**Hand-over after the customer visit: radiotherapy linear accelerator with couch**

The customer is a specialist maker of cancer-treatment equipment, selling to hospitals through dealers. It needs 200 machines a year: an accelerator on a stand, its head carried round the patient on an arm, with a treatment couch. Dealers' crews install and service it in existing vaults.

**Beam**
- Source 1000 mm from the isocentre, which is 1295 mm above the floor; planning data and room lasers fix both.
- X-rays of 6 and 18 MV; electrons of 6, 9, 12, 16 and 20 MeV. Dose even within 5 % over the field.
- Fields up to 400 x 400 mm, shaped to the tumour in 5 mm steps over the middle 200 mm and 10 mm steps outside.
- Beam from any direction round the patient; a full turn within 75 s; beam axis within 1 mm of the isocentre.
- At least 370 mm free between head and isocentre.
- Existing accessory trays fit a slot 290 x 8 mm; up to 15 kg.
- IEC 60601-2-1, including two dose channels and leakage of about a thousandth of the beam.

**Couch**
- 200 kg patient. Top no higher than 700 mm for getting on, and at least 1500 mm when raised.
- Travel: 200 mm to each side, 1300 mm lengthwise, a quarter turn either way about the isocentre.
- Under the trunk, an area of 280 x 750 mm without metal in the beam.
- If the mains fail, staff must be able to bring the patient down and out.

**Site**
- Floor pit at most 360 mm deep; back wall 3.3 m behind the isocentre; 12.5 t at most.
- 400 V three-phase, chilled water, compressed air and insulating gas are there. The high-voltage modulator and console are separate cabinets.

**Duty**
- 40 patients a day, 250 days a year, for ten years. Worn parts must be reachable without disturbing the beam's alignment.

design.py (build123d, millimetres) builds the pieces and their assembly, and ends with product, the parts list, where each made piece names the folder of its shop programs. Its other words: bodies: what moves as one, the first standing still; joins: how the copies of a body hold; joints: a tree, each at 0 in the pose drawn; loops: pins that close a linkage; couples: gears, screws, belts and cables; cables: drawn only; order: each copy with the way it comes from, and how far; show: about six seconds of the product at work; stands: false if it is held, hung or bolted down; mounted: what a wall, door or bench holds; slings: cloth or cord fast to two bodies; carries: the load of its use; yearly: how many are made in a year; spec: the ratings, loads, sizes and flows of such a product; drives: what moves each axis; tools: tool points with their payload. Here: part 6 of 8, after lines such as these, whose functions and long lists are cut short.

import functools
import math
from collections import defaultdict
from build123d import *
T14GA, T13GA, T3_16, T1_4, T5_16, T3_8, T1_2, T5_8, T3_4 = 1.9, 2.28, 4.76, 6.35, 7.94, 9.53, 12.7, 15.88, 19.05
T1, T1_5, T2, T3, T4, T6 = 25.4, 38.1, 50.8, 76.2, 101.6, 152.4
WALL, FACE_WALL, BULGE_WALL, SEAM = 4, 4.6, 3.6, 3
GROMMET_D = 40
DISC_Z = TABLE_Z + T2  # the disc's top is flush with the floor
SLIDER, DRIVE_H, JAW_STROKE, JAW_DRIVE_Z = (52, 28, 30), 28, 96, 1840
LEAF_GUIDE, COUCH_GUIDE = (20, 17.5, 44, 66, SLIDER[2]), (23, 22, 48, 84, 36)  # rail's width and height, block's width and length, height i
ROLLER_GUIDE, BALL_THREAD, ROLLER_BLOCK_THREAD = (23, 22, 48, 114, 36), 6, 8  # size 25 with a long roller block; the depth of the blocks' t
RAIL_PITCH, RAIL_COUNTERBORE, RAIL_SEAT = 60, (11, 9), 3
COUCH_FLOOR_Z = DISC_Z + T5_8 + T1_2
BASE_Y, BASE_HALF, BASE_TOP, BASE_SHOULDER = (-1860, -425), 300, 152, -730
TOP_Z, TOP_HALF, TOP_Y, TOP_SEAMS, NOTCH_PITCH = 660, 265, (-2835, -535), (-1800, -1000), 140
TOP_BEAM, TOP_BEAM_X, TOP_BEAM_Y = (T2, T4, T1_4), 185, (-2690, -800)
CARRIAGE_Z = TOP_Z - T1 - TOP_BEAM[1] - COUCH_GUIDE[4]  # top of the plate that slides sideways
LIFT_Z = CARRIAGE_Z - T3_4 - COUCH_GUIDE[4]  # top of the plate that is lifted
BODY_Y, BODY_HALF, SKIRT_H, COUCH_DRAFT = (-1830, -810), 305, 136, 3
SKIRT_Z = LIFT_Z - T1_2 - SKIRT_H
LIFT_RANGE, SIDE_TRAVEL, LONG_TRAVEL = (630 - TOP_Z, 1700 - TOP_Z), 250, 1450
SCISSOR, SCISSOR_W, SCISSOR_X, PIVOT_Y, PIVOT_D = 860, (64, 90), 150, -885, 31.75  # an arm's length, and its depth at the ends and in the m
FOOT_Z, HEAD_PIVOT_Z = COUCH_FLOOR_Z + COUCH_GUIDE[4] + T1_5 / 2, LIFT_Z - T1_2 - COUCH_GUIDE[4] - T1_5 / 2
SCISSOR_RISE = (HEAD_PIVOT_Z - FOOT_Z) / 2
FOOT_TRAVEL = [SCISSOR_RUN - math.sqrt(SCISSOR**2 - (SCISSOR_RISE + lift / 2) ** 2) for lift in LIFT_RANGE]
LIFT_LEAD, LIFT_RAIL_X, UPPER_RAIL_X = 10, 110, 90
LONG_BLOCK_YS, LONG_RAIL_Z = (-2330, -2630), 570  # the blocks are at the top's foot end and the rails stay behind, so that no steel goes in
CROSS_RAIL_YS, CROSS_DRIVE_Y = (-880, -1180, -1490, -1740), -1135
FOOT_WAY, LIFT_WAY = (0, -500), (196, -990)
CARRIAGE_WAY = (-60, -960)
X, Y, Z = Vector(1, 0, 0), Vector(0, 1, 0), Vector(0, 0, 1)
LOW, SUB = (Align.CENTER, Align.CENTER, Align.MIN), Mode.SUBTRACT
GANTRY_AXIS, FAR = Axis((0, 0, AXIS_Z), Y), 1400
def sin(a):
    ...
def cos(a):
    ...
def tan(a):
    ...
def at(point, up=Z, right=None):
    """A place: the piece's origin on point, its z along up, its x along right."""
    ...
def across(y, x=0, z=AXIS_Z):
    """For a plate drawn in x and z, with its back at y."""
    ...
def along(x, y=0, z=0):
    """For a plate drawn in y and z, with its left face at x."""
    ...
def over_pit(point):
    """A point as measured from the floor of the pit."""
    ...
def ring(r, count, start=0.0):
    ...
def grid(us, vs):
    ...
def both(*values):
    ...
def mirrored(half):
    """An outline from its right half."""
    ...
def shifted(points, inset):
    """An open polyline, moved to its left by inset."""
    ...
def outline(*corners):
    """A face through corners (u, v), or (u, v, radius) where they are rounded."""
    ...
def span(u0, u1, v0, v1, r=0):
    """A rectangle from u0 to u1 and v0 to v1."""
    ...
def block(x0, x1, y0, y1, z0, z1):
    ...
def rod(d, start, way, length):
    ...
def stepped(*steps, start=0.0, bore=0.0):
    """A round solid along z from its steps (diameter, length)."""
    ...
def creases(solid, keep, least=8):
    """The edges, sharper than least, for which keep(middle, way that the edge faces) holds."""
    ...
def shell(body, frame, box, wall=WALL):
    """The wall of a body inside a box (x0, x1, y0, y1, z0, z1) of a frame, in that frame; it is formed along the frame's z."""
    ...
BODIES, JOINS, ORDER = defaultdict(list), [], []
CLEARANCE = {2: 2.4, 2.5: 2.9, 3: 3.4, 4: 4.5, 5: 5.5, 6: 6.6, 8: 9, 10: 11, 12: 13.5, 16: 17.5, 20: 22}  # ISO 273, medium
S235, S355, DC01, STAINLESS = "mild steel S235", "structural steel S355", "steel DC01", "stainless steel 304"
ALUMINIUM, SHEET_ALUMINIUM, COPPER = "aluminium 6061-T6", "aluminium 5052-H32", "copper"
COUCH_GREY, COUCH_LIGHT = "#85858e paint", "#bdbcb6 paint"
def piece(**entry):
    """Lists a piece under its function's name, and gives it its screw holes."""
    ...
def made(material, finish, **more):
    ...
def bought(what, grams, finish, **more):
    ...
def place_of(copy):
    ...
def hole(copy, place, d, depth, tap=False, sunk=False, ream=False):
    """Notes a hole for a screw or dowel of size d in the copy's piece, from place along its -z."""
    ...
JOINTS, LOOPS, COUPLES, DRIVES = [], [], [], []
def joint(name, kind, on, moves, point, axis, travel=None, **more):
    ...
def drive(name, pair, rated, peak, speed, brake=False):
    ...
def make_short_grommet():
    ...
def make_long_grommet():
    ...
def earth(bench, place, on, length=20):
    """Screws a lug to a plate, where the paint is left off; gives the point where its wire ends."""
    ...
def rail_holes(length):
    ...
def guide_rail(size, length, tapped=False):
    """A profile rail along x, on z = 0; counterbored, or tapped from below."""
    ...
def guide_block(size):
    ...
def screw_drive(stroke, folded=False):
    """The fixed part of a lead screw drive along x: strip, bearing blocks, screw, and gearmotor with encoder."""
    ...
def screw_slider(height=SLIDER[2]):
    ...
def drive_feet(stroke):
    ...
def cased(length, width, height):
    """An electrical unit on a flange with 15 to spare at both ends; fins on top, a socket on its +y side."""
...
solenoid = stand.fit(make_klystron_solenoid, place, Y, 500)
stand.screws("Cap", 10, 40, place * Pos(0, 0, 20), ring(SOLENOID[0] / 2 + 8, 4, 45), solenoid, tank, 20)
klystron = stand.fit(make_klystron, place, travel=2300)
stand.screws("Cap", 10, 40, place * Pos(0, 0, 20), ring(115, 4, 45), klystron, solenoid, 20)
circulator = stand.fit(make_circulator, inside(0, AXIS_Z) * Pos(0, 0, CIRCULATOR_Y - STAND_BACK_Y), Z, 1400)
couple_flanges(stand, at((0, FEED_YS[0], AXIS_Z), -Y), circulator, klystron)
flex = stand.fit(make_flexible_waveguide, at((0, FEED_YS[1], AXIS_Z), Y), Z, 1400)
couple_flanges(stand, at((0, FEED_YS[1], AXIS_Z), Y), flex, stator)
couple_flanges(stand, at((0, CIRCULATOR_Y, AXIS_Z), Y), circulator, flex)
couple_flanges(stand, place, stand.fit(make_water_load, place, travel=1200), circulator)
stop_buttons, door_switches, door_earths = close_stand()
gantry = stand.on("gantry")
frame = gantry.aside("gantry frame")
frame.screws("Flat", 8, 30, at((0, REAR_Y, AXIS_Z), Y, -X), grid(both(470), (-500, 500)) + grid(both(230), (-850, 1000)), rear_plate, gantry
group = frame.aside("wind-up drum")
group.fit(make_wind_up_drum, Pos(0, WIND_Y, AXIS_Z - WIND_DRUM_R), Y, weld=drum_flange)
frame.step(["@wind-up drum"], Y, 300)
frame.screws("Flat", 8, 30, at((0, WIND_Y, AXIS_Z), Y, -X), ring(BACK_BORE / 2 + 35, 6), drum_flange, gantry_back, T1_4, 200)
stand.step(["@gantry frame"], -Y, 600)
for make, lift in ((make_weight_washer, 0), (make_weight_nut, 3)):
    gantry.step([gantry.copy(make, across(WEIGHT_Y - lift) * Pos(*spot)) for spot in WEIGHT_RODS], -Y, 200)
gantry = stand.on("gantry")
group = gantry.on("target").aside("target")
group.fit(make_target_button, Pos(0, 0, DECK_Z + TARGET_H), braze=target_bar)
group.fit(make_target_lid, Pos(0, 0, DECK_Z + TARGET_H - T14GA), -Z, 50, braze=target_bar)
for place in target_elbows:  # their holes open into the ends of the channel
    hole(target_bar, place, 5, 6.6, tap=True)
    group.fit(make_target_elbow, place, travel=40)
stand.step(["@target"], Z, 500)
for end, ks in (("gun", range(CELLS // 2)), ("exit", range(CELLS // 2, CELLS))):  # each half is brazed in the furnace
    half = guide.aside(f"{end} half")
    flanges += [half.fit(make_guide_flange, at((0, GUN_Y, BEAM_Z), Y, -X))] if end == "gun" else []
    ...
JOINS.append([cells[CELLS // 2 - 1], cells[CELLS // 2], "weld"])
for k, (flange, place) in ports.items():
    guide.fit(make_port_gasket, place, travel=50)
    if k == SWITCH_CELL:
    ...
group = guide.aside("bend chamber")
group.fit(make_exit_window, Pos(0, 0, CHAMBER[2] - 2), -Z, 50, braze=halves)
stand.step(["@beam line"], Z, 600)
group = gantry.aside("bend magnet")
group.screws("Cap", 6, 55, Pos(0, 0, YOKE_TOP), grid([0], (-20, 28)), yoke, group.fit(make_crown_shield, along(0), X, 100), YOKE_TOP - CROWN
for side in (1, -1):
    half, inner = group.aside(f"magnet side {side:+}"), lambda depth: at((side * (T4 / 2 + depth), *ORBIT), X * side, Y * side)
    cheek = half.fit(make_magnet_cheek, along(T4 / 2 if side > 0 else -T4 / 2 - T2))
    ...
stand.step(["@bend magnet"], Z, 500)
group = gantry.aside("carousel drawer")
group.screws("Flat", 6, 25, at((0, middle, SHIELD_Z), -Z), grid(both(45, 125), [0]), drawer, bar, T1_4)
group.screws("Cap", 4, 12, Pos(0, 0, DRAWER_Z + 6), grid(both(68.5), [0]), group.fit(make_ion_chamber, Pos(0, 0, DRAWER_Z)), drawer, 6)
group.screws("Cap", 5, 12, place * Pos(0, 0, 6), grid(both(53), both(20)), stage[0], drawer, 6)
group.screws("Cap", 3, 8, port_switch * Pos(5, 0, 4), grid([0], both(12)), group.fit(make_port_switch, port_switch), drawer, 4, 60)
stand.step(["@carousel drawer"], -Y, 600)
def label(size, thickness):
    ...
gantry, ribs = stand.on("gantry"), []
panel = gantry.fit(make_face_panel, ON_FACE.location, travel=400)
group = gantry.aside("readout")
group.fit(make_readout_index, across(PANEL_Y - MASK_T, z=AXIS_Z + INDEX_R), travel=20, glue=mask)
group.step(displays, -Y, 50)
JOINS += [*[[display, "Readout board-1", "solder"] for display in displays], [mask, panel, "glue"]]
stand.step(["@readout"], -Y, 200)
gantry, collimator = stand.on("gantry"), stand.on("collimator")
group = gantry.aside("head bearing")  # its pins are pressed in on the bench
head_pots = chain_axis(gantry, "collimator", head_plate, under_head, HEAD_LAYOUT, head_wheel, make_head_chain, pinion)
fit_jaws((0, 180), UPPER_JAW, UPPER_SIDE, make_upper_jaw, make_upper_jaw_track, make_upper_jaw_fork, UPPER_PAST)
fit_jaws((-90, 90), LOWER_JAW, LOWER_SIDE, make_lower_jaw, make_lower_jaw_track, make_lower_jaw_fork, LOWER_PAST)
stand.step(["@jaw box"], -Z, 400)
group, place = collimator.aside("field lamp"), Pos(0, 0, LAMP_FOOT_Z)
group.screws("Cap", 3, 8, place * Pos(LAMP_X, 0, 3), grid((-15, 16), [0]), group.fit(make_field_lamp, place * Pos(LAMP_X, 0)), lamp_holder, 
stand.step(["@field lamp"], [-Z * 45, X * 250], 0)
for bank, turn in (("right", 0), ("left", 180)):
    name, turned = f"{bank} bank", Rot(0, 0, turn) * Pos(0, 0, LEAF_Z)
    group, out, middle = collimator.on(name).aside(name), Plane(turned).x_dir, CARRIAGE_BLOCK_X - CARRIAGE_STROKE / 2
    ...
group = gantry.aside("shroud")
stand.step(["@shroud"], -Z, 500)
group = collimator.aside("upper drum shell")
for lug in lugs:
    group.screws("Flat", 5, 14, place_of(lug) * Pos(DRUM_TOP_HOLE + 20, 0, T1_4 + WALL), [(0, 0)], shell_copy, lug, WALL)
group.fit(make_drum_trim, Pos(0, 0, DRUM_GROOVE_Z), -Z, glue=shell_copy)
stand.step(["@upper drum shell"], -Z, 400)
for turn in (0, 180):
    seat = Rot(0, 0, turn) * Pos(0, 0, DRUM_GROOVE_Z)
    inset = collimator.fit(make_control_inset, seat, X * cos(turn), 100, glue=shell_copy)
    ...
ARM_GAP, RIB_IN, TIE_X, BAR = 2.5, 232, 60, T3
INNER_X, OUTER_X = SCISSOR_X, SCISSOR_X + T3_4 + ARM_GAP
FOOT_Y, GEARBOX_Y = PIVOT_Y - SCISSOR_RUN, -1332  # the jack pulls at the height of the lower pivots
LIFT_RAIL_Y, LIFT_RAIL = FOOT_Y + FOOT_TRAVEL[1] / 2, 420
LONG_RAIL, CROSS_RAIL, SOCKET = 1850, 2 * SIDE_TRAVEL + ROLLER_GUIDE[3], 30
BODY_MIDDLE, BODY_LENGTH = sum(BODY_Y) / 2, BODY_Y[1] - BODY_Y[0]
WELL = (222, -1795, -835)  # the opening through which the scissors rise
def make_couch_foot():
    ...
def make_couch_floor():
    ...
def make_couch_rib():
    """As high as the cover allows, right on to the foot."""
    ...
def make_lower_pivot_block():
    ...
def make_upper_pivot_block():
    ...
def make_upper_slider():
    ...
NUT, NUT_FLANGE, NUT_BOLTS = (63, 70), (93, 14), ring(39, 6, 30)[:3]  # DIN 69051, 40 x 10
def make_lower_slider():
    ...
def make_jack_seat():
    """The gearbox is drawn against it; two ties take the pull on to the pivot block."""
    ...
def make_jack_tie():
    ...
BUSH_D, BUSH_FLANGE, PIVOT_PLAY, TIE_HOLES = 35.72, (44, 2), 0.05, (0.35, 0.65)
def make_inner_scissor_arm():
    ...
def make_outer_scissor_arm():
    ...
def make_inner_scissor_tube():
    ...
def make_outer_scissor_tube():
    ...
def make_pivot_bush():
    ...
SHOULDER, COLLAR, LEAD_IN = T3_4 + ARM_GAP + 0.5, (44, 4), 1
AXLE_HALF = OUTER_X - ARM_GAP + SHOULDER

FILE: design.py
@made("alloy steel 42CrMo4", "steel")
def make_pivot_axle():
    with BuildPart() as part:
        add(stepped((PIVOT_D - PIVOT_PLAY, 2 * AXLE_HALF), start=-AXLE_HALF))
        chamfer(part.edges().filter_by(GeomType.CIRCLE), LEAD_IN)
    return part.part


@bought("washer ISO 7094 M12", 43, "zinc steel", material=S235)
def make_axle_washer():
    with BuildPart() as part:
        add(stepped(COLLAR, bore=CLEARANCE[12]))
    return part.part


@made("alloy steel 42CrMo4", "steel")
def make_pivot_sleeve():
    """It sits in a socket, which takes the load; its screw only keeps it there."""
    with BuildPart() as part:
        add(stepped((PIVOT_D - PIVOT_PLAY, SOCKET + SHOULDER), COLLAR, start=-SOCKET, bore=CLEARANCE[12]))
        chamfer(part.edges().group_by(Axis.Z)[0].sort_by(SortBy.RADIUS)[-1], LEAD_IN)
    return part.part


LIFT_GUIDE, LONG_GUIDE = (f"profile rail guide size 25, block tapped M6 x {BALL_THREAD}, rail {length}" for length in (LIFT_RAIL, LONG_RAIL))
CROSS_GUIDE = f"roller profile rail guide size 25, long block for 73 kN and 990 N m of pitch, tapped M6 x {ROLLER_BLOCK_THREAD}, rail {CROSS_RAIL}"
UPPER_GUIDE = f"{LIFT_GUIDE}, tapped from below"


@bought(LIFT_GUIDE, 1350, "steel")
def make_lift_rail():
    with BuildPart() as part:
        add(guide_rail(COUCH_GUIDE, LIFT_RAIL))
    return part.part


@bought(LIFT_GUIDE, 510, "steel")
def make_lift_block():
    with BuildPart() as part:
        add(guide_block(COUCH_GUIDE))
    return part.part


@bought(UPPER_GUIDE, 1400, "steel")
def make_upper_lift_rail():
    with BuildPart() as part:
        add(guide_rail(COUCH_GUIDE, LIFT_RAIL, tapped=True))
    return part.part


@bought(UPPER_GUIDE, 510, "steel")
def make_upper_lift_block():
    with BuildPart() as part:
        add(guide_block(COUCH_GUIDE))
    return part.part


@bought(CROSS_GUIDE, 1900, "steel")
def make_cross_rail():
    with BuildPart() as part:
        add(guide_rail(ROLLER_GUIDE, CROSS_RAIL))
    return part.part


@bought(CROSS_GUIDE, 700, "steel")
def make_cross_block():
    with BuildPart() as part:
        add(guide_block(ROLLER_GUIDE))
    return part.part


@bought(LONG_GUIDE, 6000, "steel")
def make_long_rail():
    with BuildPart() as part:
        add(guide_rail(COUCH_GUIDE, LONG_RAIL))
    return part.part


@bought(LONG_GUIDE, 510, "steel")
def make_long_block():
    with BuildPart() as part:
        add(guide_block(COUCH_GUIDE))
    return part.part


LIFT_JACK = "ball screw jack 40 x 10, 80 kN, with safety nut, planetary gearbox 40:1, DC servo motor 90 V 1100 W, power-off brakes on motor and screw, encoder, potentiometer and limit switches"


@bought(LIFT_JACK, 26000, "#2f4f7f paint")
def make_lift_gearmotor():
    """Its origin is on the screw's axis, at the gearbox's face; the screw points along +z."""
    with BuildPart() as part:
        add(block(-55, 55, -45, 45, -120, 0))
        add(at((0, 0, -120), -Z) * stepped((90, 20), (100, 190), (90, 50), (60, 25)))
        add(rod(40.1, (0, 0, 0), -Z, 60), mode=SUB)
    return part.part


@bought(LIFT_JACK, 4800, "steel")
def make_lift_screw():
    with BuildPart() as part:
        add(stepped((40, 60 + GEARBOX_Y - FOOT_Y + 90), start=-60))
    return part.part


@bought(LIFT_JACK, 2500, "steel")
def make_lift_nut():
    """The safety nut behind its flange runs free, and takes the load if the balls are lost."""
    with BuildPart() as part:
        add(stepped(NUT, NUT_FLANGE, (56, 32), start=-NUT[1], bore=40.1))
    return part.part


LOWERING_UNIT = (150, 90, 60)


@bought("emergency lowering unit: sealed battery 24 V 4 Ah, charger, fuse and changeover relays for two motors with their brakes and clutch", 3400, "zinc steel")
def make_lowering_unit():
    with BuildPart() as part:
        add(cased(*LOWERING_UNIT))
    return part.part


@bought("emergency couch panel 24 V, with enable switch and hold-to-run keys for down and out", 150, "black plastic", material="ABS")
def make_lowering_panel():
    with BuildPart() as part:
        extrude(span(-100, 100, -18, 18, 6), 4)
        with Locations(*[(x, 0, 4) for x in (-55, 0, 55)]):
            Cylinder(11, 3, align=LOW)
    return part.part


def blanking_plug(head):
    with BuildPart() as part:
        add(stepped((CLEARANCE[16] + 1.5, 2), (CLEARANCE[16], WALL), (head, 2), start=-WALL - 2))
        fillet(part.edges().group_by(Axis.Z)[-1], 1.5)
    return part.part


@bought("blanking plug for hole 17.5, head 24", 3, "black rubber", material="rubber EPDM")
def make_small_plug():
    with BuildPart() as part:
        add(blanking_plug(24))
    return part.part


@bought("blanking plug for hole 17.5, head 36", 4, "black rubber", material="rubber EPDM")
def make_large_plug():
    with BuildPart() as part:
        add(blanking_plug(36))
    return part.part


@bought("blanking plug for hole 17.5, head 22, grey", 3, "#bdbcb6 rubber", material="rubber EPDM")
def make_side_plug():
    with BuildPart() as part:
        add(blanking_plug(22))
    return part.part


def on_base(way, along_it, z):
    """A place on a drafted wall of the couch's base cover: its foot end (way -Y) or a side."""
    half = BASE_HALF if way.X else -BASE_Y[0]
    right = Y * way.X if way.X else X
    return at(way * (half - (z + 20) * tan(COUCH_DRAFT)) + (Y if way.X else X) * along_it + Z * z, way * cos(COUCH_DRAFT) + Z * sin(COUCH_DRAFT), right)


def base_body(inset):
    """The couch's base cover: drafted sides, and a nose that slopes down to the turntable."""
    with BuildPart() as part:
        extrude(Pos(0, 0, -20) * span(-BASE_HALF + inset, BASE_HALF - inset, BASE_Y[0] + inset, BASE_Y[1] - inset, 60 - inset), BASE_TOP + 20 - inset, taper=COUCH_DRAFT)
        a, b = shifted([(BASE_Y[1] + 50, 42), (BASE_SHOULDER - 50, BASE_TOP + 14)], inset)
        extrude(Plane.YZ * outline(a, b, (b[0], 300), (a[0], 300)), BASE_HALF + 10, both=True, mode=SUB)
        fillet(creases(part.part, lambda middle, facing: abs(middle.X) < 1 and BASE_SHOULDER - 60 < middle.Y < BASE_SHOULDER + 40), 150 - inset)
        fillet(creases(part.part, lambda middle, facing: middle.Z > 0), 18 - inset)
    return part.part


@made("ABS", COUCH_LIGHT)
def make_couch_base_cover():
    with BuildPart() as part:
        add(shell(base_body, Plane.XY, (-FAR, FAR, -2 * FAR, 0, 12, FAR)))
        extrude(Pos(0, 0, BASE_TOP - 10) * span(-WELL[0], WELL[0], *WELL[1:], 25), 20, mode=SUB)
    return part.part


def rounded_box(half_x, half_y, height, corner, edge, inset):
    with BuildPart() as part:
        extrude(Pos(0, 0, -20) * span(inset - half_x, half_x - inset, inset - half_y, half_y - inset, corner - inset), height + 20 - inset, taper=COUCH_DRAFT)
        fillet(part.edges().group_by(Axis.Z)[-1], edge - inset)
    return part.part


def skirt_body(inset):
    return rounded_box(BODY_HALF + 11, BODY_LENGTH / 2 + 11, SKIRT_H, 45, 14, inset)


@made("ABS", COUCH_GREY)
def make_lift_skirt():
    with BuildPart() as part:
        add(shell(skirt_body, Plane.XY, (-FAR, FAR, -FAR, FAR, 0, FAR)))
        extrude(span(-WELL[0], WELL[0], WELL[1] - BODY_MIDDLE, WELL[2] - BODY_MIDDLE, 25), 200, mode=SUB)
    return part.part


KEYPAD, KEYPAD_X, KEYPAD_MIDDLE, KEYPAD_RISE = (56, 240), 284, -990, 19  # the black control box at each front corner of the carriage
POD_X, POD_HALF, POD_H, KEYPAD_Y, CORD_Y = BODY_HALF - 39, 41, 72, BODY_Y[1] - 195, BODY_Y[0] + 45
POD_Y, POD_GAP, CORD_Z = (BODY_Y[0] + 2, KEYPAD_MIDDLE - KEYPAD[1] / 2 - 4), 1, CARRIAGE_Z + 13


def pod_body(inset):
    return rounded_box(POD_HALF, (POD_Y[1] - POD_Y[0]) / 2, POD_H, 34, 16, inset)


@made("ABS", COUCH_GREY)
def make_carriage_cover():
    with BuildPart() as part:
        add(shell(pod_body, Plane.XY, (-FAR, FAR, -FAR, FAR, POD_GAP, FAR)))
    return part.part


POD_STRIP, END_COVER, END_COVER_Y = (610, 16), (90, 48), TOP_Y[0] + 67


@made("acrylic", "#141416 plastic")
def make_carriage_strip():
    with BuildPart() as part:
        add(label(POD_STRIP, 2))
    return part.part


def end_cover_body(inset):
    return rounded_box(*END_COVER, POD_H, 20, 14, inset)


@made("ABS", COUCH_GREY)
def make_couch_end_cover():
    """It hangs under the top's foot end."""
    # It is narrow enough to pass between the runways
    with BuildPart() as part:
        add(shell(end_cover_body, Plane.XY, (-FAR, FAR, -FAR, FAR, POD_GAP, FAR)))
    return part.part


@made(ALUMINIUM, "aluminium")
def make_carriage_post():
    with BuildPart() as part:
        add(stepped((T3_4, POD_H - WALL)))
    return part.part


FOLDS, FOLD_DEPTH = 7, 20


@bought("pleated lift bellows, coated fabric, 560 x 1020, opens to 1400", 3500, "#aaaba8 plastic", material="fabric", flexible=True)
def make_lift_bellows():
    """Its pleats show between the base cover and the skirt; a plain cuff goes on up to the skirt's roof."""
    half, y0, y1, high = BASE_HALF - 13, WELL[1] - 34, WELL[2] + 22, LIFT_Z - T1_2 - WALL - BASE_TOP
    rows = [(FOLD_DEPTH * (1 - k % 2) * 0.6, (SKIRT_Z - BASE_TOP - 2) * k / (2 * FOLDS)) for k in range(2 * FOLDS + 1)] + [(FOLD_DEPTH * 0.6, high)]
    with BuildPart() as part:
        for inset, mode in ((0, Mode.ADD), (2.5, SUB)):
            cuts = [(half - d - inset, y0 + d + inset, y1 - d - inset, z) for d, z in rows]
            loft([Pos(0, 0, z) * outline(*mirrored([(x - 25, a), (x, a + 25), (x, b - 25), (x - 25, b)])) for x, a, b, z in cuts], ruled=True, mode=mode)
    return part.part


def deck_plate(way, thickness):
    with BuildPart() as part:
        with BuildSketch():
            add(span(-BODY_HALF - 2, BODY_HALF + 2, *BODY_Y, 34))
            with Locations(way):
                Circle(GROMMET_D / 2, mode=SUB)
        extrude(amount=thickness)
    return part.part


@made(S355, "#3a3a3e paint")
def make_lift_plate():
    with BuildPart() as part:
        add(deck_plate(LIFT_WAY, T1_2))
    return part.part


LIFT_RIB, LIFT_RIB_X, LIFT_RIB_Y = (T3_4, 31.75, 850), 50, -930


@made(S355, "#3a3a3e paint")
def make_lift_rib():
    with BuildPart() as part:
        Box(*LIFT_RIB, align=LOW)
    return part.part


TERMINAL_BOX = (70, 44, 24)


@bought("terminal box, 32 poles, 24 V", 120, "zinc steel")
def make_terminal_box():
    with BuildPart() as part:
        add(cased(*TERMINAL_BOX))
    return part.part


@made(ALUMINIUM, "#1c1c1e paint")
def make_carriage_plate():
    with BuildPart() as part:
        add(deck_plate(CARRIAGE_WAY, T3_4))
        for side in (1, -1):  # room for the control boxes
            extrude(span(*sorted((side * (KEYPAD_X - KEYPAD[0] / 2 - 1), side * FAR)), KEYPAD_MIDDLE - KEYPAD[1] / 2 - 2, 0, 1.5), T3_4, mode=SUB)
    return part.part


CROSS_DRIVE, CROSS_STROKE = "lead screw drive 8 x 4, stroke 505, DC motor 24 V 40 W with gearbox, release clutch, brake, encoder and potentiometer", 2 * SIDE_TRAVEL + 5


@bought(CROSS_DRIVE, 1500, "aluminium")
def make_cross_drive():
    with BuildPart() as part:
        add(screw_drive(CROSS_STROKE, folded=True))
    return part.part


@bought(CROSS_DRIVE, 140, "brass")
def make_cross_drive_nut():
    with BuildPart() as part:
        add(screw_slider(COUCH_GUIDE[4]))
    return part.part


LONG_DRIVE = "ball screw axis 16 x 10, stroke 1455, DC motor 24 V 60 W with gearbox, release clutch, brake, encoder and potentiometer"
LONG_DRIVE_H, LONG_SLIDER = 48, (70, 44)
LONG_DRIVE_LENGTH = LONG_TRAVEL + 5 + LONG_SLIDER[0]


@bought(LONG_DRIVE, 7500, "aluminium")
def make_long_drive():
    """Along y, from the rear end of its slider's way."""
    with BuildPart() as part:
        add(block(-25, 25, -25, LONG_DRIVE_LENGTH + 25, 0, LONG_DRIVE_H))
        add(block(-12, 12, 0, LONG_DRIVE_LENGTH, 14, LONG_DRIVE_H), mode=SUB)
        add(rod(16, (0, 0, 30), Y, LONG_DRIVE_LENGTH))
        add([block(-45, 45, y - 12, y + 12, 0, 6) for y in LONG_DRIVE_FEET])
        add(at((0, LONG_DRIVE_LENGTH + 25, 30), Y) * stepped((50, 40), (56, 110), (40, 25)))
    return part.part


LONG_DRIVE_FEET = (900, 1450)


@bought(LONG_DRIVE, 450, "steel")
def make_long_drive_slider():
    with BuildPart() as part:
        add([block(-11.95, 11.95, 0, LONG_SLIDER[0], 14.05, LONG_DRIVE_H + 1), block(-25, 25, 0, LONG_SLIDER[0], LONG_DRIVE_H + 0.05, LONG_DRIVE_H + LONG_SLIDER[1])])
        add(rod(16.1, (0, 0, 30), Y, LONG_SLIDER[0]), mode=SUB)
    return part.part


TOP_INNER_X = TOP_BEAM_X - TOP_BEAM[0] / 2
RAIL_PLAY = 0.3  # above a long rail, in its groove
RUNWAY_X, RUNWAY_Y = TOP_INNER_X - COUCH_GUIDE[4], (sum(LONG_BLOCK_YS) + LONG_TRAVEL) / 2  # the face that carries a long rail, and the rail's middle


def runway(side):
    """It stands on the carriage plate, hidden between the top's beams. A long rail lies in the groove in its side, on whose lower shoulder it stands."""
    with BuildPart() as part:
        Box(T1, T4, LONG_RAIL)
        with Locations((side * T1 / 2, LONG_RAIL_Z - CARRIAGE_Z - T4 / 2 + RAIL_PLAY / 2)):
            Box(2 * RAIL_SEAT, COUCH_GUIDE[0] + RAIL_PLAY, LONG_RAIL, mode=SUB)
    return part.part


@made(ALUMINIUM, "#1c1c1e paint")
def make_carriage_runway():
    with BuildPart() as part:
        add(runway(1))
    return part.part


@made(ALUMINIUM, "#1c1c1e paint")
def make_left_carriage_runway():
    with BuildPart() as part:
        add(runway(-1))
    return part.part


BLOCK_BOLTS, ROLLER_BLOCK_BOLTS, SPOT_FACE = grid(both(17.5), both(17.5)), grid(both(25), both(17.5)), (12, 1.2)
CARBON = "carbon-fibre laminate"


@bought(f"couch beam 50.8 x 101.6 x 1890, {CARBON}, with bonded inserts", 5800, "#1c1c1e plastic")
def make_couch_beam():
    length = TOP_BEAM_Y[1] - TOP_BEAM_Y[0]
    with BuildPart() as part:
        with BuildSketch():
            Rectangle(*TOP_BEAM[:2])
        extrude(amount=length)
        with BuildSketch(Plane.XY.offset(90)):
            Rectangle(TOP_BEAM[0] - 2 * TOP_BEAM[2], TOP_BEAM[1] - 2 * TOP_BEAM[2])
        extrude(amount=TOP_BEAM_Y[1] - LONG_BLOCK_YS[0] - 140, mode=SUB)
        spots = [(LONG_RAIL_Z - TOP_Z + T1 + TOP_BEAM[1] / 2 + v, TOP_BEAM_Y[1] - y + u) for y in LONG_BLOCK_YS for u, v in BLOCK_BOLTS]
        add([rod(SPOT_FACE[0], (side * TOP_BEAM[0] / 2, *spot), -X * side, SPOT_FACE[1]) for side in (1, -1) for spot in spots], mode=SUB)
    return part.part


def end_support(*middle):
    """It ties the ends of the beams together; middle: the corners of its lower edge between them."""
    outer = TOP_BEAM_X + TOP_BEAM[0] / 2
    with BuildPart() as part:
        extrude(outline(*mirrored([*middle, (outer, 0, 4), (outer, 58, 8), (TOP_HALF - 8, 80, 8), (TOP_HALF - 8, TOP_BEAM[1])])), T3_4)
    return part.part


@made(ALUMINIUM, "#1c1c1e paint")
def make_couch_end_support():
    with BuildPart() as part:
        add(end_support())
    return part.part


@made(ALUMINIUM, "#1c1c1e paint")
def make_couch_bridge():
    """At the foot end: it arches over the runways, and the drive's slider pushes its tongue."""
    low, arch = LONG_DRIVE_H - COUCH_GUIDE[4] + 4, T4 - COUCH_GUIDE[4] + 4
    with BuildPart() as part:
        add(end_support((35, low, 6), (RUNWAY_X - T1 - 6, arch, 8), (TOP_INNER_X - 6, arch, 8), (TOP_INNER_X - 6, 0, 4)))
    return part.part


def couch_panel(y0, y1, round_back, round_front):
    """Between two seams, with the index notches in both edges."""
    with BuildPart() as part:
        with BuildSketch():
            add(outline(*mirrored([(TOP_HALF, y0, round_back), (TOP_HALF, y1, round_front)])))
            notches = [y for k in range(1, 16) if y0 + 20 + round_back < (y := TOP_Y[1] - 60 - k * NOTCH_PITCH) < y1 - 20 - round_front]
            with Locations(*grid(both(TOP_HALF), notches)):
                Circle(8, mode=SUB)
        extrude(amount=T1)
    return part.part


@bought(f"couch panel 530 x 464 x 25.4, {CARBON} on foam, with index notches", 1900, "#4a483f plastic")
def make_head_panel():
    with BuildPart() as part:
        add(couch_panel(TOP_SEAMS[1] + 1, TOP_Y[1], 0, 70))
    return part.part


@bought(f"couch panel 530 x 798 x 25.4, {CARBON} on foam, with index notches", 3200, "#4a483f plastic")
def make_treatment_panel():
    with BuildPart() as part:
        add(couch_panel(TOP_SEAMS[0] + 1, TOP_SEAMS[1] - 1, 0, 0))
    return part.part


@made("phenolic laminate", "#96949a plastic")
def make_foot_panel():
    with BuildPart() as part:
        add(couch_panel(TOP_Y[0], TOP_SEAMS[0] - 1, 70, 0))
    return part.part


SIDE_RAIL, SIDE_RAIL_Z = (28.575, 9.525, 950), TOP_Z - 56  # US operating table rail, 1 1/8 x 3/8 in
SIDE_RAIL_REACH, SIDE_RAIL_YS = 12, [y + v for y in (-2230, -1790, -1350) for v in (-14, 14)]
SIDE_BEAM, SIDE_BEAM_Y, SIDE_BEAM_YS = (52, 60), (-2286, -886), (-2160, -1880, -1560, -1250, -960)  # the black rail along each edge of the top
CLAMP, CLAMP_Y, CLAMP_JAW, KNOB_V = (82, 74, 57.15), -843, (46, 40, 3.04), 17  # the clamp at its head end: length, height and thickness of its block; width, reach and thickness of its jaw
CLAMP_Z = TOP_Z - T1 - 0.2 - CLAMP[1] / 2


@bought(f"couch side rail 52 x 60 x 1400, {CARBON}, foam core, with bonded inserts", 1550, "#111113 plastic")
def make_side_beam():
    with BuildPart() as part:
        extrude(span(0, SIDE_BEAM[0], -SIDE_BEAM[1] / 2, SIDE_BEAM[1] / 2, 5), SIDE_BEAM_Y[1] - SIDE_BEAM_Y[0])
    return part.part


@made(ALUMINIUM, "#111113 paint")
def make_clamp_block():
    with BuildPart() as part:
        extrude(span(-CLAMP[0] / 2, CLAMP[0] / 2, -CLAMP[1] / 2, CLAMP[1] / 2, 12), CLAMP[2])
    return part.part


@made(DC01, "#111113 paint")
def make_clamp_jaw():
    """It hooks over the head panel's edge. Its outside is z = 0, the knob's hole is at the origin, and x points up."""
    width, reach, t = CLAMP_JAW
    top = TOP_Z + 0.1 - CLAMP_Z
    with BuildPart() as part:
        extrude(Plane.XZ * outline((-26, 0), (top + t, 0, 2 * t), (top + t, reach), (top, reach), (top, t, t), (-26, t)), width / 2, both=True)
    return part.part


@bought("knurled knob 42 with stud M8 x 20", 45, "#111113 plastic", material="PA6", threads=[{"male": True, "d": 8, "pitch": 1.25, "from": [0, 0, 0], "to": [0, 0, -20]}])
def make_clamp_knob():
    with BuildPart() as part:
        add(stepped((18, 5), (42, 14)))
        fillet(part.edges().sort_by(Axis.Z)[-1], 3)
        add([rod(6, (*spot, 5), Z, 14) for spot in ring(22.5, 12)], mode=SUB)
        add(rod(14, (0, 0, 18), Z, 1), mode=SUB)
        add(rod(8, (0, 0, 0), -Z, 20))
    return part.part


@made(ALUMINIUM, "aluminium")
def make_accessory_rail():
    with BuildPart() as part:
        with BuildSketch():
            Rectangle(*SIDE_RAIL[:2])
        extrude(amount=SIDE_RAIL[2])
    return part.part


@bought("spacer sleeve 16 x 6.6 x 12, black", 6, "black plastic", material=ALUMINIUM)
def make_rail_spacer():
    with BuildPart() as part:
        add(stepped((16, SIDE_RAIL_REACH), bore=6.6))
    return part.part


SIDE_CONTROL = "side control box with keys and emergency-off button, 24 V"
SIDE_KEYS = [(2, 22 * k) for k in range(-3, 4)]


@bought(SIDE_CONTROL, 380, "#111113 plastic", material="ABS")
def make_couch_keypad():
    """It hangs by its flange beside the carriage plate, whose top is z = 0; x points outward."""
    half, length = KEYPAD[0] / 2, KEYPAD[1] / 2
    with BuildPart() as part:
        extrude(Pos(0, 0, -T3_4) * outline((-half, -length), (half, -length, 16), (half, length, 16), (-half, length)), T3_4 + KEYPAD_RISE)
        fillet(creases(part.part, lambda middle, facing: middle.Z > KEYPAD_RISE - 1 and middle.X > 1 - half and abs(middle.Y) < length - 1), 12)
        extrude(span(-half - 26, 2 - half, 20 - length, length - 20), 5)
        with Locations(*[(*spot, KEYPAD_RISE) for spot in SIDE_KEYS]):
            Box(14, 16, 2, align=LOW)
    return part.part


@bought(SIDE_CONTROL, 20, "#c0281e plastic", material="ABS")
def make_couch_stop():
    with BuildPart() as part:
        add(stepped((14, 3), (24, 7)))
        fillet(part.edges().sort_by(Axis.Z)[-1], 4)
    return part.part


LIFT_EDGE = (12, 32, 940)


@bought("edge bumper profile 12 x 32 x 940, black", 380, "#111113 plastic", material="PVC")
def make_lift_edge():
    """It hides the ends of the cross rails."""
    with BuildPart() as part:
        extrude(outline((0, 0), (LIFT_EDGE[0], 0), (*LIFT_EDGE[:2], 10), (0, LIFT_EDGE[1])), LIFT_EDGE[2] / 2, both=True)
    return part.part


@bought("end keypad with float and lamp keys, 24 V", 160, "#c9ccd6 plastic", material="ABS")
def make_end_keypad():
    with BuildPart() as part:
        extrude(span(-64, 64, -17, 17, 4), 4)
        with Locations(*[(x, 0, 4) for x in both(26, 48)]):
            Box(18, 20, 2, align=LOW)
        with Locations((0, 0, 4)):
            Cylinder(11, 10, align=LOW)
    return part.part


@bought("hand pendant with enable bars, thumbwheels and keys", 600, "#55555c plastic", material="ABS")
def make_pendant():
    with BuildPart() as part:
        extrude(outline(*mirrored([(17, -290, 8), (21, -150), (38, -115), (38, 22, 14)])), 30)
        with Locations(*[(x, y, 30) for x, y in grid((-20, 0, 20), range(-42, -111, -17)) + grid([0], range(-150, -219, -17))]):
            Box(13, 9, 2, align=LOW)
        with Locations((0, -22, 30)):
            Box(52, 16, 2, mode=SUB)
        add(rod(15, (0, 0, 0), Z, 30), mode=SUB)
    return part.part


@bought("pendant peg 10 x 32 with head, M6", 30, "chrome", threads=[{"male": True, "d": 6, "pitch": 1, "from": [0, 0, 0], "to": [0, 0, -10]}])
def make_pendant_peg():
    with BuildPart() as part:
        add(stepped((6, 10), (16, 14), (10, 32), (14, 4), start=-10))
    return part.part


WASHER_T = 1.6


@piece(bought="ISO7089 M6")
def make_block_washer():
    with BuildPart() as part:
        add(stepped((12, WASHER_T), bore=6.4))
    return part.part


JACK_BOLTS = grid(both(40), both(30))


def screw_rail(bench, place, length, blocks, into, screw=20):
    """A screw in every hole; the blocks are pushed along the rail for those that lie under them."""
    grip, stations = COUCH_GUIDE[1] - RAIL_COUNTERBORE[1], [(place.inverse() * place_of(copy)).position.X for copy in blocks]
    covered = [u for u in rail_holes(length) if any(abs(u - station) < ROLLER_GUIDE[3] / 2 + 6 for station in stations)]
    bench.screws("Cap", 6, screw, place * Pos(0, 0, grip), [(u, 0) for u in rail_holes(length) if u not in covered], [], into, grip, 45)
    bench.screws("Cap", 6, screw, place * Pos(0, 0, grip), grid(covered, [0]), [], into, grip, 45, aside={copy: list(Plane(place).x_dir * 150) for copy in blocks})


def screw_slider_block(bench, face, slider, runner, travel=None):
    """The washers keep the screws off the floor of the block's threads."""
    bench.step([bench.copy(make_block_washer, face * Pos(*spot)) for spot in BLOCK_BOLTS], Plane(face).z_dir, 50)
    bench.screws("Cap", 6, 45, face * Pos(0, 0, WASHER_T), BLOCK_BOLTS, slider, runner, T1_5 + WASHER_T, travel, BALL_THREAD)


turntable = stand.on("turntable")
foot = turntable.fit(make_couch_foot, Pos(0, 0, DISC_Z))
frame = turntable.aside("couch base")
couch_floor = frame.fit(make_couch_floor, Pos(0, 0, COUCH_FLOOR_Z - T1_2))

couch_ribs = [frame.fit(make_couch_rib, along(x, 0, COUCH_FLOOR_Z), Z, weld=couch_floor) for x in (RIB_IN, -RIB_IN - T1)]
low_block = frame.fit(make_lower_pivot_block, along(0, PIVOT_Y, COUCH_FLOOR_Z + BAR / 2), Z, weld=couch_floor)
jack_place = across(GEARBOX_Y, z=FOOT_Z)
jack_seat = frame.fit(make_jack_seat, jack_place, Z, weld=couch_floor)
for x in both(TIE_X + T3_4 / 2):
    frame.fit(make_jack_tie, across(PIVOT_Y - BAR / 2, x, COUCH_FLOOR_Z + BAR / 2), Z, weld=[couch_floor, low_block, jack_seat])
couch_earth = earth(frame, Pos(-40, -660, COUCH_FLOOR_Z), couch_floor, 20)
turntable.step(["@couch base"], Z, 300)
turntable.screws("Cap", 16, 70, Pos(0, 0, COUCH_FLOOR_Z), grid(both(95, 155, 212), (-572, -472)), [couch_floor, foot], table, T1_2 + T5_8, 300)

low_slide, high_slide, lift = stand.on("lower slider"), stand.on("upper slider"), stand.on("lift")
blocks = []
for x in both(LIFT_RAIL_X):
    place = at((x, LIFT_RAIL_Y, COUCH_FLOOR_Z), Z, Y)
    blocks.append(turntable.unit(make_lift_rail, make_lift_block, "lower slider", place, shift=Pos(FOOT_Y - LIFT_RAIL_Y, 0, 0))[1])
    screw_rail(turntable, place, LIFT_RAIL, blocks[-1:], couch_floor)
nut_place = across(FOOT_Y - BAR / 2, z=FOOT_Z)
jack = [turntable.copy(make_lift_gearmotor, jack_place), stand.on("lift screw").copy(make_lift_screw, jack_place), low_slide.copy(make_lift_nut, nut_place)]
turntable.step(jack, Z, 300)
turntable.screws("Cap", 10, 70, jack_place * Pos(0, 0, T1_5), JACK_BOLTS, jack_seat, jack[0], T1_5)
low_slider = low_slide.fit(make_lower_slider, across(FOOT_Y + BAR / 2, z=FOOT_Z), Z)
for x, runner in zip(both(LIFT_RAIL_X), blocks):
    screw_slider_block(low_slide, Pos(x, FOOT_Y, FOOT_Z + T1_5 / 2), low_slider, runner, 100)
low_slide.screws("Cap", 8, 25, nut_place * Pos(0, 0, NUT_FLANGE[1]), NUT_BOLTS, jack[2], low_slider, NUT_FLANGE[1])


def pivot(bench, x, point, into):
    """A sleeve from each side, in the socket of a bar that ends at x."""
    for side in (1, -1):
        place = at((side * x, *point), X * side)
        bench.fit(make_pivot_sleeve, place, travel=150)
        bench.screws("Cap", 12, 70, place * Pos(0, 0, SHOULDER + COLLAR[1]), [(0, 0)], [], into, SOCKET + SHOULDER + COLLAR[1], 150)


def axle(bench, point):
    """Through all four arms; a washer at each end keeps it in."""
    copy = bench.fit(make_pivot_axle, along(0, *point), travel=500)
    for side in (1, -1):
        place = at((side * AXLE_HALF, *point), X * side)
        bench.fit(make_axle_washer, place, travel=100)
        bench.screws("Cap", 12, 30, place * Pos(0, 0, COLLAR[1]), [(0, 0)], [], copy, COLLAR[1], 100)


def scissor_frame(body, start, end, share, tilt=0):
    """Two arms and the tube between them; start is the end that has a bush in all frames. A tilted tube lies between the inner arms when the couch is down."""
    bench, inner = stand.on(body).aside(body), "inner" in body
    x, way = INNER_X if inner else OUTER_X, Vector(0, end[0] - start[0], end[1] - start[1])
    tube = bench.fit(make_inner_scissor_tube if inner else make_outer_scissor_tube, at(Vector(-x, *start) + way * share, X, way.rotate(Axis.X, tilt).normalized()))
    arms = [bench.fit(make_inner_scissor_arm if inner else make_outer_scissor_arm, at((left, *start), X, way.normalized()), X * side, weld=tube) for left, side in ((x, 1), (-x - T3_4, -1))]
    for arm, side in zip(arms, (1, -1)):
        for spot in [0] if inner else [0, 0.5, 1]:
            bench.fit(make_pivot_bush, at(Vector(side * x, *start) + way * spot, X * side), -X * side, 60, press=arm)
    stand.step([f"@{body}"], Z, 400)


front, back = ([(y, FOOT_Z + k * SCISSOR_RISE) for k in range(3)] for y in (PIVOT_Y, FOOT_Y))
crossing = [((PIVOT_Y + FOOT_Y) / 2, FOOT_Z + (k + 0.5) * SCISSOR_RISE) for k in range(2)]
FRAMES = ["lower inner arms", "lower outer arms", "upper outer arms", "upper inner arms"]
lower_inner, upper_inner = stand.on(FRAMES[0]), stand.on(FRAMES[3])
scissor_frame(FRAMES[0], front[0], back[1], 0.75)
pivot(turntable, INNER_X - ARM_GAP, front[0], low_block)
scissor_frame(FRAMES[1], back[0], front[1], 0.76, -15)
pivot(low_slide, OUTER_X - ARM_GAP, back[0], low_slider)
axle(lower_inner, crossing[0])
scissor_frame(FRAMES[2], back[1], front[2], 0.24, -15)
axle(lower_inner, back[1])
scissor_frame(FRAMES[3], back[2], front[1], 0.75)
axle(upper_inner, front[1])
axle(upper_inner, crossing[1])
high_block = lift.fit(make_upper_pivot_block, along(0, PIVOT_Y, LIFT_Z - T1_2 - BAR / 2), Z)
pivot(lift, OUTER_X - ARM_GAP, front[2], high_block)
group = high_slide.aside("upper slider")
high_slider = group.fit(make_upper_slider, along(0, FOOT_Y, HEAD_PIVOT_Z))
high_rails = []
for x in both(UPPER_RAIL_X):
    rail, runner = group.on("lift").unit(make_upper_lift_rail, make_upper_lift_block, "upper slider", at((x, LIFT_RAIL_Y, LIFT_Z - T1_2), -Z, Y), Z, shift=Pos(FOOT_Y - LIFT_RAIL_Y, 0, 0))
    screw_slider_block(group, at((x, FOOT_Y, HEAD_PIVOT_Z - T1_5 / 2), -Z), high_slider, runner)
    high_rails.append(rail)
stand.step(["@upper slider"], Z, 300)
pivot(high_slide, INNER_X - ARM_GAP, back[2], high_slider)

lowering_unit = mount(turntable, make_lowering_unit, LOWERING_UNIT, Pos(-130, -770, COUCH_FLOOR_Z), couch_floor)
base_cover = turntable.fit(make_couch_base_cover, Location(), travel=600)
lowering_panel = on_base(-Y, 0, 112) * Pos(0, 0, 0.05)
turntable.fit(make_lowering_panel, lowering_panel, travel=50, glue=base_cover)
hole(base_cover, lowering_panel * Pos(-60, 0), 10, WALL + 1)  # the way of its cable
end_plugs = [on_base(-Y, *spot) for spot in ((-80, 68), (80, 68), (100, 40))]
side_plugs = [on_base(X * side, y, 60) for side in (1, -1) for y in (-1660, -1130)]
for make, places in ((make_small_plug, end_plugs), (make_large_plug, [on_base(-Y, 0, 42)]), (make_side_plug, side_plugs)):
    for place in places:
        hole(base_cover, place, 16, WALL + 1)
        turntable.fit(make, place, travel=20, snap=base_cover)
for x, rib in zip(both(RIB_IN + T1 / 2), couch_ribs):
    turntable.screws("Flat", 5, 16, Pos(x, 0, BASE_TOP), grid([0], (-1680, -1200, -960)), base_cover, rib, WALL)
bellows = turntable.fit(make_lift_bellows, Pos(0, 0, BASE_TOP), travel=500, glue=base_cover)  # hook-and-loop tape at both ends, to get at the jack

group = lift.aside("lift plate")
lift_plate = group.fit(make_lift_plate, Pos(0, 0, LIFT_Z - T1_2))
for x in both(LIFT_RIB_X):
    group.fit(make_lift_rib, across(LIFT_RIB_Y, x, LIFT_Z - T1_2 - LIFT_RIB[1] / 2), -Z, weld=lift_plate)
group.fit(make_short_grommet, Pos(*LIFT_WAY, LIFT_Z), travel=60, snap=lift_plate)
skirt = group.fit(make_lift_skirt, Pos(0, BODY_MIDDLE, SKIRT_Z), -Z)
group.screws("Button", 5, 12, at((0, BODY_MIDDLE, LIFT_Z - T1_2 - WALL), -Z), grid(both(245), (-380, 0, 380)), skirt, lift_plate, WALL)
for side in (1, -1):
    edge = group.fit(make_lift_edge, at((side * (BODY_HALF + 2), BODY_MIDDLE, LIFT_Z - T1_2), -Y * side, X * side), X * side, 50)
    group.screws("Flat", 5, 20, at((side * (BODY_HALF + 2 + LIFT_EDGE[0]), BODY_MIDDLE, LIFT_Z - T1_2 / 2), X * side), grid((-400, -80, 80, 400), [0]), edge, lift_plate, LIFT_EDGE[0])
stand.step(["@lift plate"], Z, 400)
JOINS.append([bellows, skirt, "glue"])
lift.screws("Flat", 10, 35, Pos(0, PIVOT_Y, LIFT_Z), grid(both(60, 120), [-22]), lift_plate, high_block, T1_2)
for x, rail in zip(both(UPPER_RAIL_X), high_rails):
    lift.screws("Flat", 6, 25, Pos(x, LIFT_RAIL_Y, LIFT_Z), grid([0], rail_holes(LIFT_RAIL)), lift_plate, rail, T1_2)
cross_blocks = []
for y in CROSS_RAIL_YS:
    cross_blocks.append(lift.unit(make_cross_rail, make_cross_block, "couch carriage", Pos(0, y, LIFT_Z))[1])
    screw_rail(lift, Pos(0, y, LIFT_Z), CROSS_RAIL, cross_blocks[-1:], lift_plate)
cross_drive = lift.unit(make_cross_drive, make_cross_drive_nut, "couch carriage", Pos(0, CROSS_DRIVE_Y, LIFT_Z))
lift.screws("Cap", 3, 35, Pos(0, CROSS_DRIVE_Y, LIFT_Z + DRIVE_H), drive_feet(CROSS_STROKE), cross_drive[0], lift_plate, DRIVE_H)
terminals = mount(lift, make_terminal_box, TERMINAL_BOX, at((0, LIFT_WAY[1], LIFT_Z), Z, -Y), lift_plate)

carriage, top, beam_z = stand.on("couch carriage"), stand.on("couch top"), CARRIAGE_Z + COUCH_GUIDE[4]
group, long_blocks = carriage.aside("carriage plate"), []
carriage_plate = group.fit(make_carriage_plate, Pos(0, 0, CARRIAGE_Z - T3_4))
group.fit(make_long_grommet, Pos(*CARRIAGE_WAY, CARRIAGE_Z), travel=60, snap=carriage_plate)
for side, make in ((1, make_carriage_runway), (-1, make_left_carriage_runway)):
    x = side * (RUNWAY_X + RAIL_SEAT - T1 / 2)
    bar = group.fit(make, at((x, RUNWAY_Y, CARRIAGE_Z + T4 / 2), -Y), Z)
    group.screws("Flat", 10, 35, at((x, 0, CARRIAGE_Z - T3_4), -Z), grid([0], (870, 950, 1130, 1320, 1510, 1690, 1790)), carriage_plate, bar, T3_4)
    place = at((side * RUNWAY_X, RUNWAY_Y, LONG_RAIL_Z), X * side, Y)
    rail = group.copy(make_long_rail, place)
    long_blocks.append([group.on("couch top").copy(make_long_block, place * Pos(y - RUNWAY_Y, 0, 0)) for y in LONG_BLOCK_YS])
    group.step([rail, *long_blocks[-1]], X * side, 60)
    screw_rail(group, place, LONG_RAIL, long_blocks[-1], bar, 25)
for side in (1, -1):
    posts = [group.fit(make_carriage_post, Pos(side * POD_X, sum(POD_Y) / 2 + v, CARRIAGE_Z)) for v in both(260)]
    pod = group.fit(make_carriage_cover, Pos(side * POD_X, sum(POD_Y) / 2, CARRIAGE_Z))
    for post in posts:
        group.screws("Flat", 6, 35, place_of(post) * Pos(0, 0, -T3_4) * Rot(180, 0, 0), [(0, 0)], carriage_plate, post, T3_4)
        group.screws("Flat", 5, 16, place_of(post) * Pos(0, 0, POD_H), [(0, 0)], pod, post, WALL)
    lean = Vector(side * cos(COUCH_DRAFT), 0, sin(COUCH_DRAFT))
    group.fit(make_carriage_strip, at((side * (POD_X + POD_HALF + 0.15 - (CORD_Z - CARRIAGE_Z + 22) * tan(COUCH_DRAFT)), sum(POD_Y) / 2, CORD_Z + 2), lean, Y * side), glue=pod)
    place = Pos(side * KEYPAD_X, KEYPAD_MIDDLE, CARRIAGE_Z) * Rot(0, 0, 90 - 90 * side)
    keypad = group.copy(make_couch_keypad, place)
    group.step([keypad, group.copy(make_couch_stop, place * Pos(0, -side * (KEYPAD[1] / 2 - 24), KEYPAD_RISE))], Z, 60)
    group.screws("Button", 5, 12, place * Pos(-KEYPAD[0] / 2 - 15, 0, 5), grid([0], both(85)), keypad, carriage_plate, 5)
    hole(pod, at((side * POD_X, POD_Y[1], CORD_Z), Y), 10, WALL + 3)  # the ways of the pendant's cord
    hole(carriage_plate, Pos(side * POD_X, CORD_Y, CARRIAGE_Z), 20, T3_4)
    place = at((side * 230, BODY_Y[0], CARRIAGE_Z - T3_4 / 2), -Y)
    hole(carriage_plate, place, 6, 12, tap=True)
    peg = group.fit(make_pendant_peg, place, travel=60)
    group.fit(make_pendant, place * Pos(0, -2.5, 15), [Z * 2.5, -Y * 60], rests=peg)
stand.step(["@carriage plate"], Z, 400)
for y, runner in zip(CROSS_RAIL_YS, cross_blocks):
    carriage.screws("Flat", 6, 25, Pos(0, y, CARRIAGE_Z), ROLLER_BLOCK_BOLTS, carriage_plate, runner, T3_4, deep=ROLLER_BLOCK_THREAD)
carriage.screws("Flat", 5, 25, Pos(0, CROSS_DRIVE_Y, CARRIAGE_Z), grid(both(16), [0]), carriage_plate, cross_drive[1], T3_4)
long_place = Pos(0, TOP_BEAM_Y[0] - 2.5, CARRIAGE_Z)
long_drive = carriage.unit(make_long_drive, make_long_drive_slider, "couch top", long_place, shift=Pos(0, 2.5, 0))
carriage.screws("Cap", 6, 20, long_place * Pos(0, 0, 6), grid(both(35), LONG_DRIVE_FEET), long_drive[0], carriage_plate, 6)
top_beams = [top.fit(make_couch_beam, at((x, TOP_BEAM_Y[1], beam_z + TOP_BEAM[1] / 2), -Y), Z) for x in both(TOP_BEAM_X)]
for side, beam, runners in zip((1, -1), top_beams, long_blocks):
    for y, runner in zip(LONG_BLOCK_YS, runners):
        grip = TOP_BEAM[0] - SPOT_FACE[1]
        top.screws("Cap", 6, 55, at((side * (TOP_INNER_X + grip), y, LONG_RAIL_Z), X * side), BLOCK_BOLTS, beam, runner, grip, deep=BALL_THREAD)
for make, y, way in ((make_couch_end_support, TOP_BEAM_Y[1], Y), (make_couch_bridge, TOP_BEAM_Y[0], -Y)):
    place = at((0, y, beam_z), way, -X * way.Y)
    support = top.fit(make, place, travel=100)
    for x, beam in zip(both(TOP_BEAM_X), top_beams):
        top.screws("Flat", 6, 35, at((x, y + T3_4 * way.Y, beam_z + TOP_BEAM[1] / 2), way), grid([0], both(30)), support, beam, T3_4)
top.screws("Cap", 6, 30, across(TOP_BEAM_Y[0] - T3_4, 0, CARRIAGE_Z + LONG_DRIVE_H + 26), grid(both(14), [0]), support, long_drive[1], T3_4)
for side, beam in zip((1, -1), top_beams):
    x = TOP_BEAM_X + TOP_BEAM[0] / 2 + SIDE_BEAM[0]
    side_beam = top.fit(make_side_beam, at((side * (x - SIDE_BEAM[0]), SIDE_BEAM_Y[0], SIDE_RAIL_Z), Y, X * side), X * side)
    top.screws("Flat", 6, 60, at((side * x, 0, SIDE_RAIL_Z), X * side), grid(SIDE_BEAM_YS, both(14)), side_beam, beam, SIDE_BEAM[0])
    sleeves = [top.fit(make_rail_spacer, at((side * x, y, SIDE_RAIL_Z), X * side), travel=100) for y in SIDE_RAIL_YS]
    rail = top.fit(make_accessory_rail, at((side * (x + SIDE_RAIL_REACH + SIDE_RAIL[1] / 2), (SIDE_RAIL_YS[0] + SIDE_RAIL_YS[-1] - SIDE_RAIL[2]) / 2, SIDE_RAIL_Z), Y, Z * side), X * side)
    top.screws("Flat", 6, 35, at((side * (x + SIDE_RAIL_REACH + SIDE_RAIL[1]), 0, SIDE_RAIL_Z), X * side), grid(SIDE_RAIL_YS, [0]), rail, side_beam, SIDE_RAIL_REACH + SIDE_RAIL[1])
for make, ys in ((make_head_panel, (-960, -840)), (make_treatment_panel, (-1740, -1060)), (make_foot_panel, (-2630, -1860))):
    panel = top.fit(make, Pos(0, 0, TOP_Z - T1))
    for x, beam in zip(both(TOP_BEAM_X), top_beams):
        top.screws("Flat", 6, 35, Pos(x, 0, TOP_Z), grid([0], ys), panel, beam, T1)
for side, beam in zip((1, -1), top_beams):
    place = at((side * (TOP_BEAM_X + TOP_BEAM[0] / 2), CLAMP_Y, CLAMP_Z), X * side)
    clamp = top.fit(make_clamp_block, place, travel=100)
    top.screws("Cap", 10, 70, place * Pos(0, 0, CLAMP[2]), grid([-27], both(20)), clamp, beam, CLAMP[2])
    seat = place * Pos(KNOB_V, 0, CLAMP[2] + CLAMP_JAW[2])
    jaw = top.fit(make_clamp_jaw, at(seat.position, -X * side, Z), X * side, 100)
    hole(jaw, seat, 8, CLAMP_JAW[2])
    hole(clamp, place * Pos(KNOB_V, 0, CLAMP[2]), 8, 20, tap=True)
    top.fit(make_clamp_knob, seat, travel=40)
under_top = at((0, END_COVER_Y, TOP_Z - T1), -Z)
posts = [top.fit(make_carriage_post, under_top * Pos(x, 0)) for x in both(55)]
for post in posts:
    top.screws("Flat", 6, 35, place_of(post) * Pos(0, 0, -T1) * Rot(180, 0, 0), [(0, 0)], panel, post, T1)
end_cover = top.fit(make_couch_end_cover, under_top, travel=100)
for post in posts:
    top.screws("Flat", 5, 16, place_of(post) * Pos(0, 0, POD_H), [(0, 0)], end_cover, post, WALL)
END_WAY = (-25, TOP_Z - T1 - 22)  # where the keypad's cable goes through the bridge and the cover
end_keypad = at((0, END_COVER_Y - END_COVER[1] + 50 * tan(COUCH_DRAFT) - 0.15, TOP_Z - T1 - 30), (0, -cos(COUCH_DRAFT), -sin(COUCH_DRAFT)))
top.fit(make_end_keypad, end_keypad, travel=50, glue=end_cover)
hole(end_cover, end_keypad * Pos(END_WAY[0], 0), 10, WALL + 1)
for copy, y in ((support, TOP_BEAM_Y[0]), (end_cover, END_COVER_Y + END_COVER[1])):
    hole(copy, at((END_WAY[0], y, END_WAY[1]), Y), 10, T3_4)

joint("couch lift", "slide", "turntable", "lift", (0, BODY_MIDDLE, LIFT_Z), Z, LIFT_RANGE)

joint("lower slider", "slide", "turntable", "lower slider", (0, FOOT_Y, FOOT_Z), Y, FOOT_TRAVEL)
joint("upper slider", "slide", "lift", "upper slider", (0, FOOT_Y, HEAD_PIVOT_Z), Y, FOOT_TRAVEL)
joint("lift screw", "hinge", "turntable", "lift screw", jack_place.position, Y)
for body, on, point in zip(FRAMES, ("turntable", "lower slider", "lift", "upper slider"), (front[0], back[0], front[2], back[2])):
    joint(body, "hinge", on, body, (0, *point), X)
for pair, point in (((0, 1), crossing[0]), ((2, 3), crossing[1]), ((0, 2), back[1]), ((1, 3), front[1])):
    LOOPS.append({"between": [FRAMES[k] for k in pair], "at": over_pit((0, *point)), "axis": list(X)})
COUPLES.append({"follows": "lift screw", "drive": "lower slider", "ratio": -360 / LIFT_LEAD, "between": jack[1:], "unit": True})
drive("couch lift", jack[:2], 5600, 6200, 20, brake=True)  # the force at the bottom and the speed at the top, where the scissors give least
joint("couch sideways", "slide", "lift", "couch carriage", (0, CROSS_RAIL_YS[0], LIFT_Z), X, both(-SIDE_TRAVEL))
drive("couch sideways", cross_drive, 400, 750, 40, brake=True)
joint("couch lengthwise", "slide", "couch carriage", "couch top", (RUNWAY_X, LONG_BLOCK_YS[0], LONG_RAIL_Z), Y, (0, LONG_TRAVEL))
drive("couch lengthwise", long_drive, 400, 500, 80, brake=True)
SLINGS = [[bellows, "turntable", "lift"], [wind_band, "stand", "gantry"]]

# ---------------------------------------------------------------- cables and hoses
# Rails
#   400 V three-phase, 32 A: inlet box > breaker > stop supply; breaker > contactor > motor supply, control supply, water pump, microwave driver, gantry trunk (gun driver, coil and ion pump supplies)
#   90 V, 30 A: motor supply > three servo amplifiers of 20 A
#   24 V, 40 A, fused outputs: control supply > motor boards (6 A each, 3.2 A a motor), leaf controller (15 A), dosimetry, interlock board, readout board, couch brakes, fan
#   24 V, 2.5 A: stop supply > stop board
#   24 V, battery: control supply > lowering unit in the couch base > lift motor and its brakes (key down), lengthwise motor, brake and clutch by the terminal box (key out), while the keys are held
#   pulse cable and solenoid current: modulator (a cabinet of its own, left out) > inlet box > pulse tank and solenoid of the klystron
#   earth: inlet box > stand > doors, gantry frame, couch base
# Wind-up: all 13 leads to the gantry are plugged into the fixed bulkhead, run side by side in the woven band (R82, 5.8 x the thickest), and go on from the moving bulkhead. None twists
# Drives; each motor's cable also carries its brake and its encoder or tachometer, which bypass the motor boards
#   gantry 400 W, 5 A, peak 10: amplifier 1.  turntable 180 W, 2.5 A: amplifier 2.  couch lift 1100 W, 14 A, peak 16: amplifier 3
#   couch slides 60 W and 40 W: motor board in the stand > couch trunk > terminal box on the lift plate, which also serves the keypads and pendants
#   collimator 60 W, carousel 10 W, distance indicator's lamp: motor board on the gantry's left arm
#   jaws and leaf banks 25 W, field lamp: two motor boards under the collimator's roof, by the collimator trunks and the cable wrap
#   120 leaves 0.5 W: leaf controller, by one flat cable, one serial link for the encoders and one leaf board a bank
# Sensors: two potentiometers an axis > its amplifier or motor; tray switches, code readers and the drum's keys, lamps and displays > control plug of the collimator boards > console; ion chamber > dosimetry preamplifier;
#   end switches of target and energy switch, the carousel's port and pin switches, air pressure switch > interlock board; directional coupler > microwave driver's frequency control
# Commands and readings: console (left out) > inlet box > amplifiers, stand's motor board, microwave driver, leaf controller and dosimetry, and by a data link gun driver > coil supply
#   with its air valves > ion pump supply. The dosimetry feeds the gun driver's dose rate control and, on along that link, the steering. One cable stands for each harness
# Timing: modulator > inlet box > one coaxial trigger line each to microwave driver and gun driver, whose pulses lie inside the modulator's
# Emergency-off: the buttons on both front doors and both keypads lie in series. The console's start button pulls in the stop board's relay and the contactor;
#   a button that is pressed drops both until the next start, the contactor takes the supply from every drive, and the brakes fall in
# Beam permit: the stop board's second relay is fed through the first, the four door switches, the SF6 pressure switch, the gantry's flow switches, the klystron's flow switch and
#   thermostat, and the interlock board's first relay, all in series. Its contact goes by the inlet box to the modulator's high-voltage contactor
# Interlock board: air pressure > carousel's pin home > one of three ways > dose channel 1 > first relay, and dose channel 2 > second relay, which enables the gun. The ways:
#   target in > low filter > post in > gun set to X-rays;  target in > high filter > post out > gun set to X-rays;  target out > a foil > gun set to electrons
#   Only the first two feed the third relay, without which the gun gives no more than its electron current. An empty port, a part half way or a broken wire closes no way
# Water: tank > pump > supply manifold > four branches (cooling tubes, focus coils, magnet coils, target) > return manifold > tank; pump > solenoid > klystron > water load > flow switch > tank
#   chilled water: inlet box > the tank's heat exchanger and back
# Air, 6 bar: inlet box > valve block in the coil supply > target, energy switch, the carousel's pin.  SF6, 2.2 bar: inlet box > circulator > waveguide

CABLES, GREY, ORANGE, BLUE = [], "#5a5c60 rubber", "#d9731a rubber", "#2a62b8 rubber"
YELLOW, EARTH, AIR = "#d8c020 rubber", "#7fae2a rubber", "#8fc4e8 rubber"
TRIGGER = "#7a4a22 rubber"
THROUGH_BAND, FREE_SOCKETS = "through the wind-up", list(range(len(WIND_SOCKETS)))


def plug(place, u=0, v=0, lead=50):
    """The end of a cable on a socket whose z points out, and the first corner of its way."""
    return [(place * Pos(u, v, 0)).position, (place * Pos(u, v, lead)).position]


def lead_out(point, way, lead=40):
    return [Vector(point), Vector(point) + Vector(way) * lead]


def cable(d, finish, *way):
    """Along corners, which are rounded; a body's name stands before the corners that it carries. A lead that goes through the wind-up is drawn on each side of it."""
    for k, item in enumerate(way):
        if item is THROUGH_BAND:
            return cable(d, finish, *way[:k]), cable(d, finish, *way[k + 1 :])
    corners, body = [], None
    for item in way:
        if isinstance(item, str):
            body = item
        elif not corners or (Vector(item) - corners[-1][1]).length > 0.1:
            corners.append((body, Vector(item)))
    legs = [b[1] - a[1] for a, b in zip(corners, corners[1:])]
    through = [(*corners[0], legs[0])]
    for (body, corner), before, after in zip(corners[1:], legs, legs[1:]):
        cut = min(max(4 * d * tan(before.get_angle(after) / 2), 2), 0.49 * before.length, 0.49 * after.length)
        through += [(body, corner - before.normalized() * cut, before), (body, corner + after.normalized() * cut, after)]
    through.append((*corners[-1], legs[-1]))
    CABLES.append({"d": d, "finish": finish, "through": [[body, [round(v, 1) for v in over_pit(p)], [round(v, 3) for v in leg.normalized()]] for body, p, leg in through]})


def beside(shift, *way):
    """The same way, moved aside."""
    return [item if isinstance(item, str) else Vector(item) + Vector(shift) for item in way]
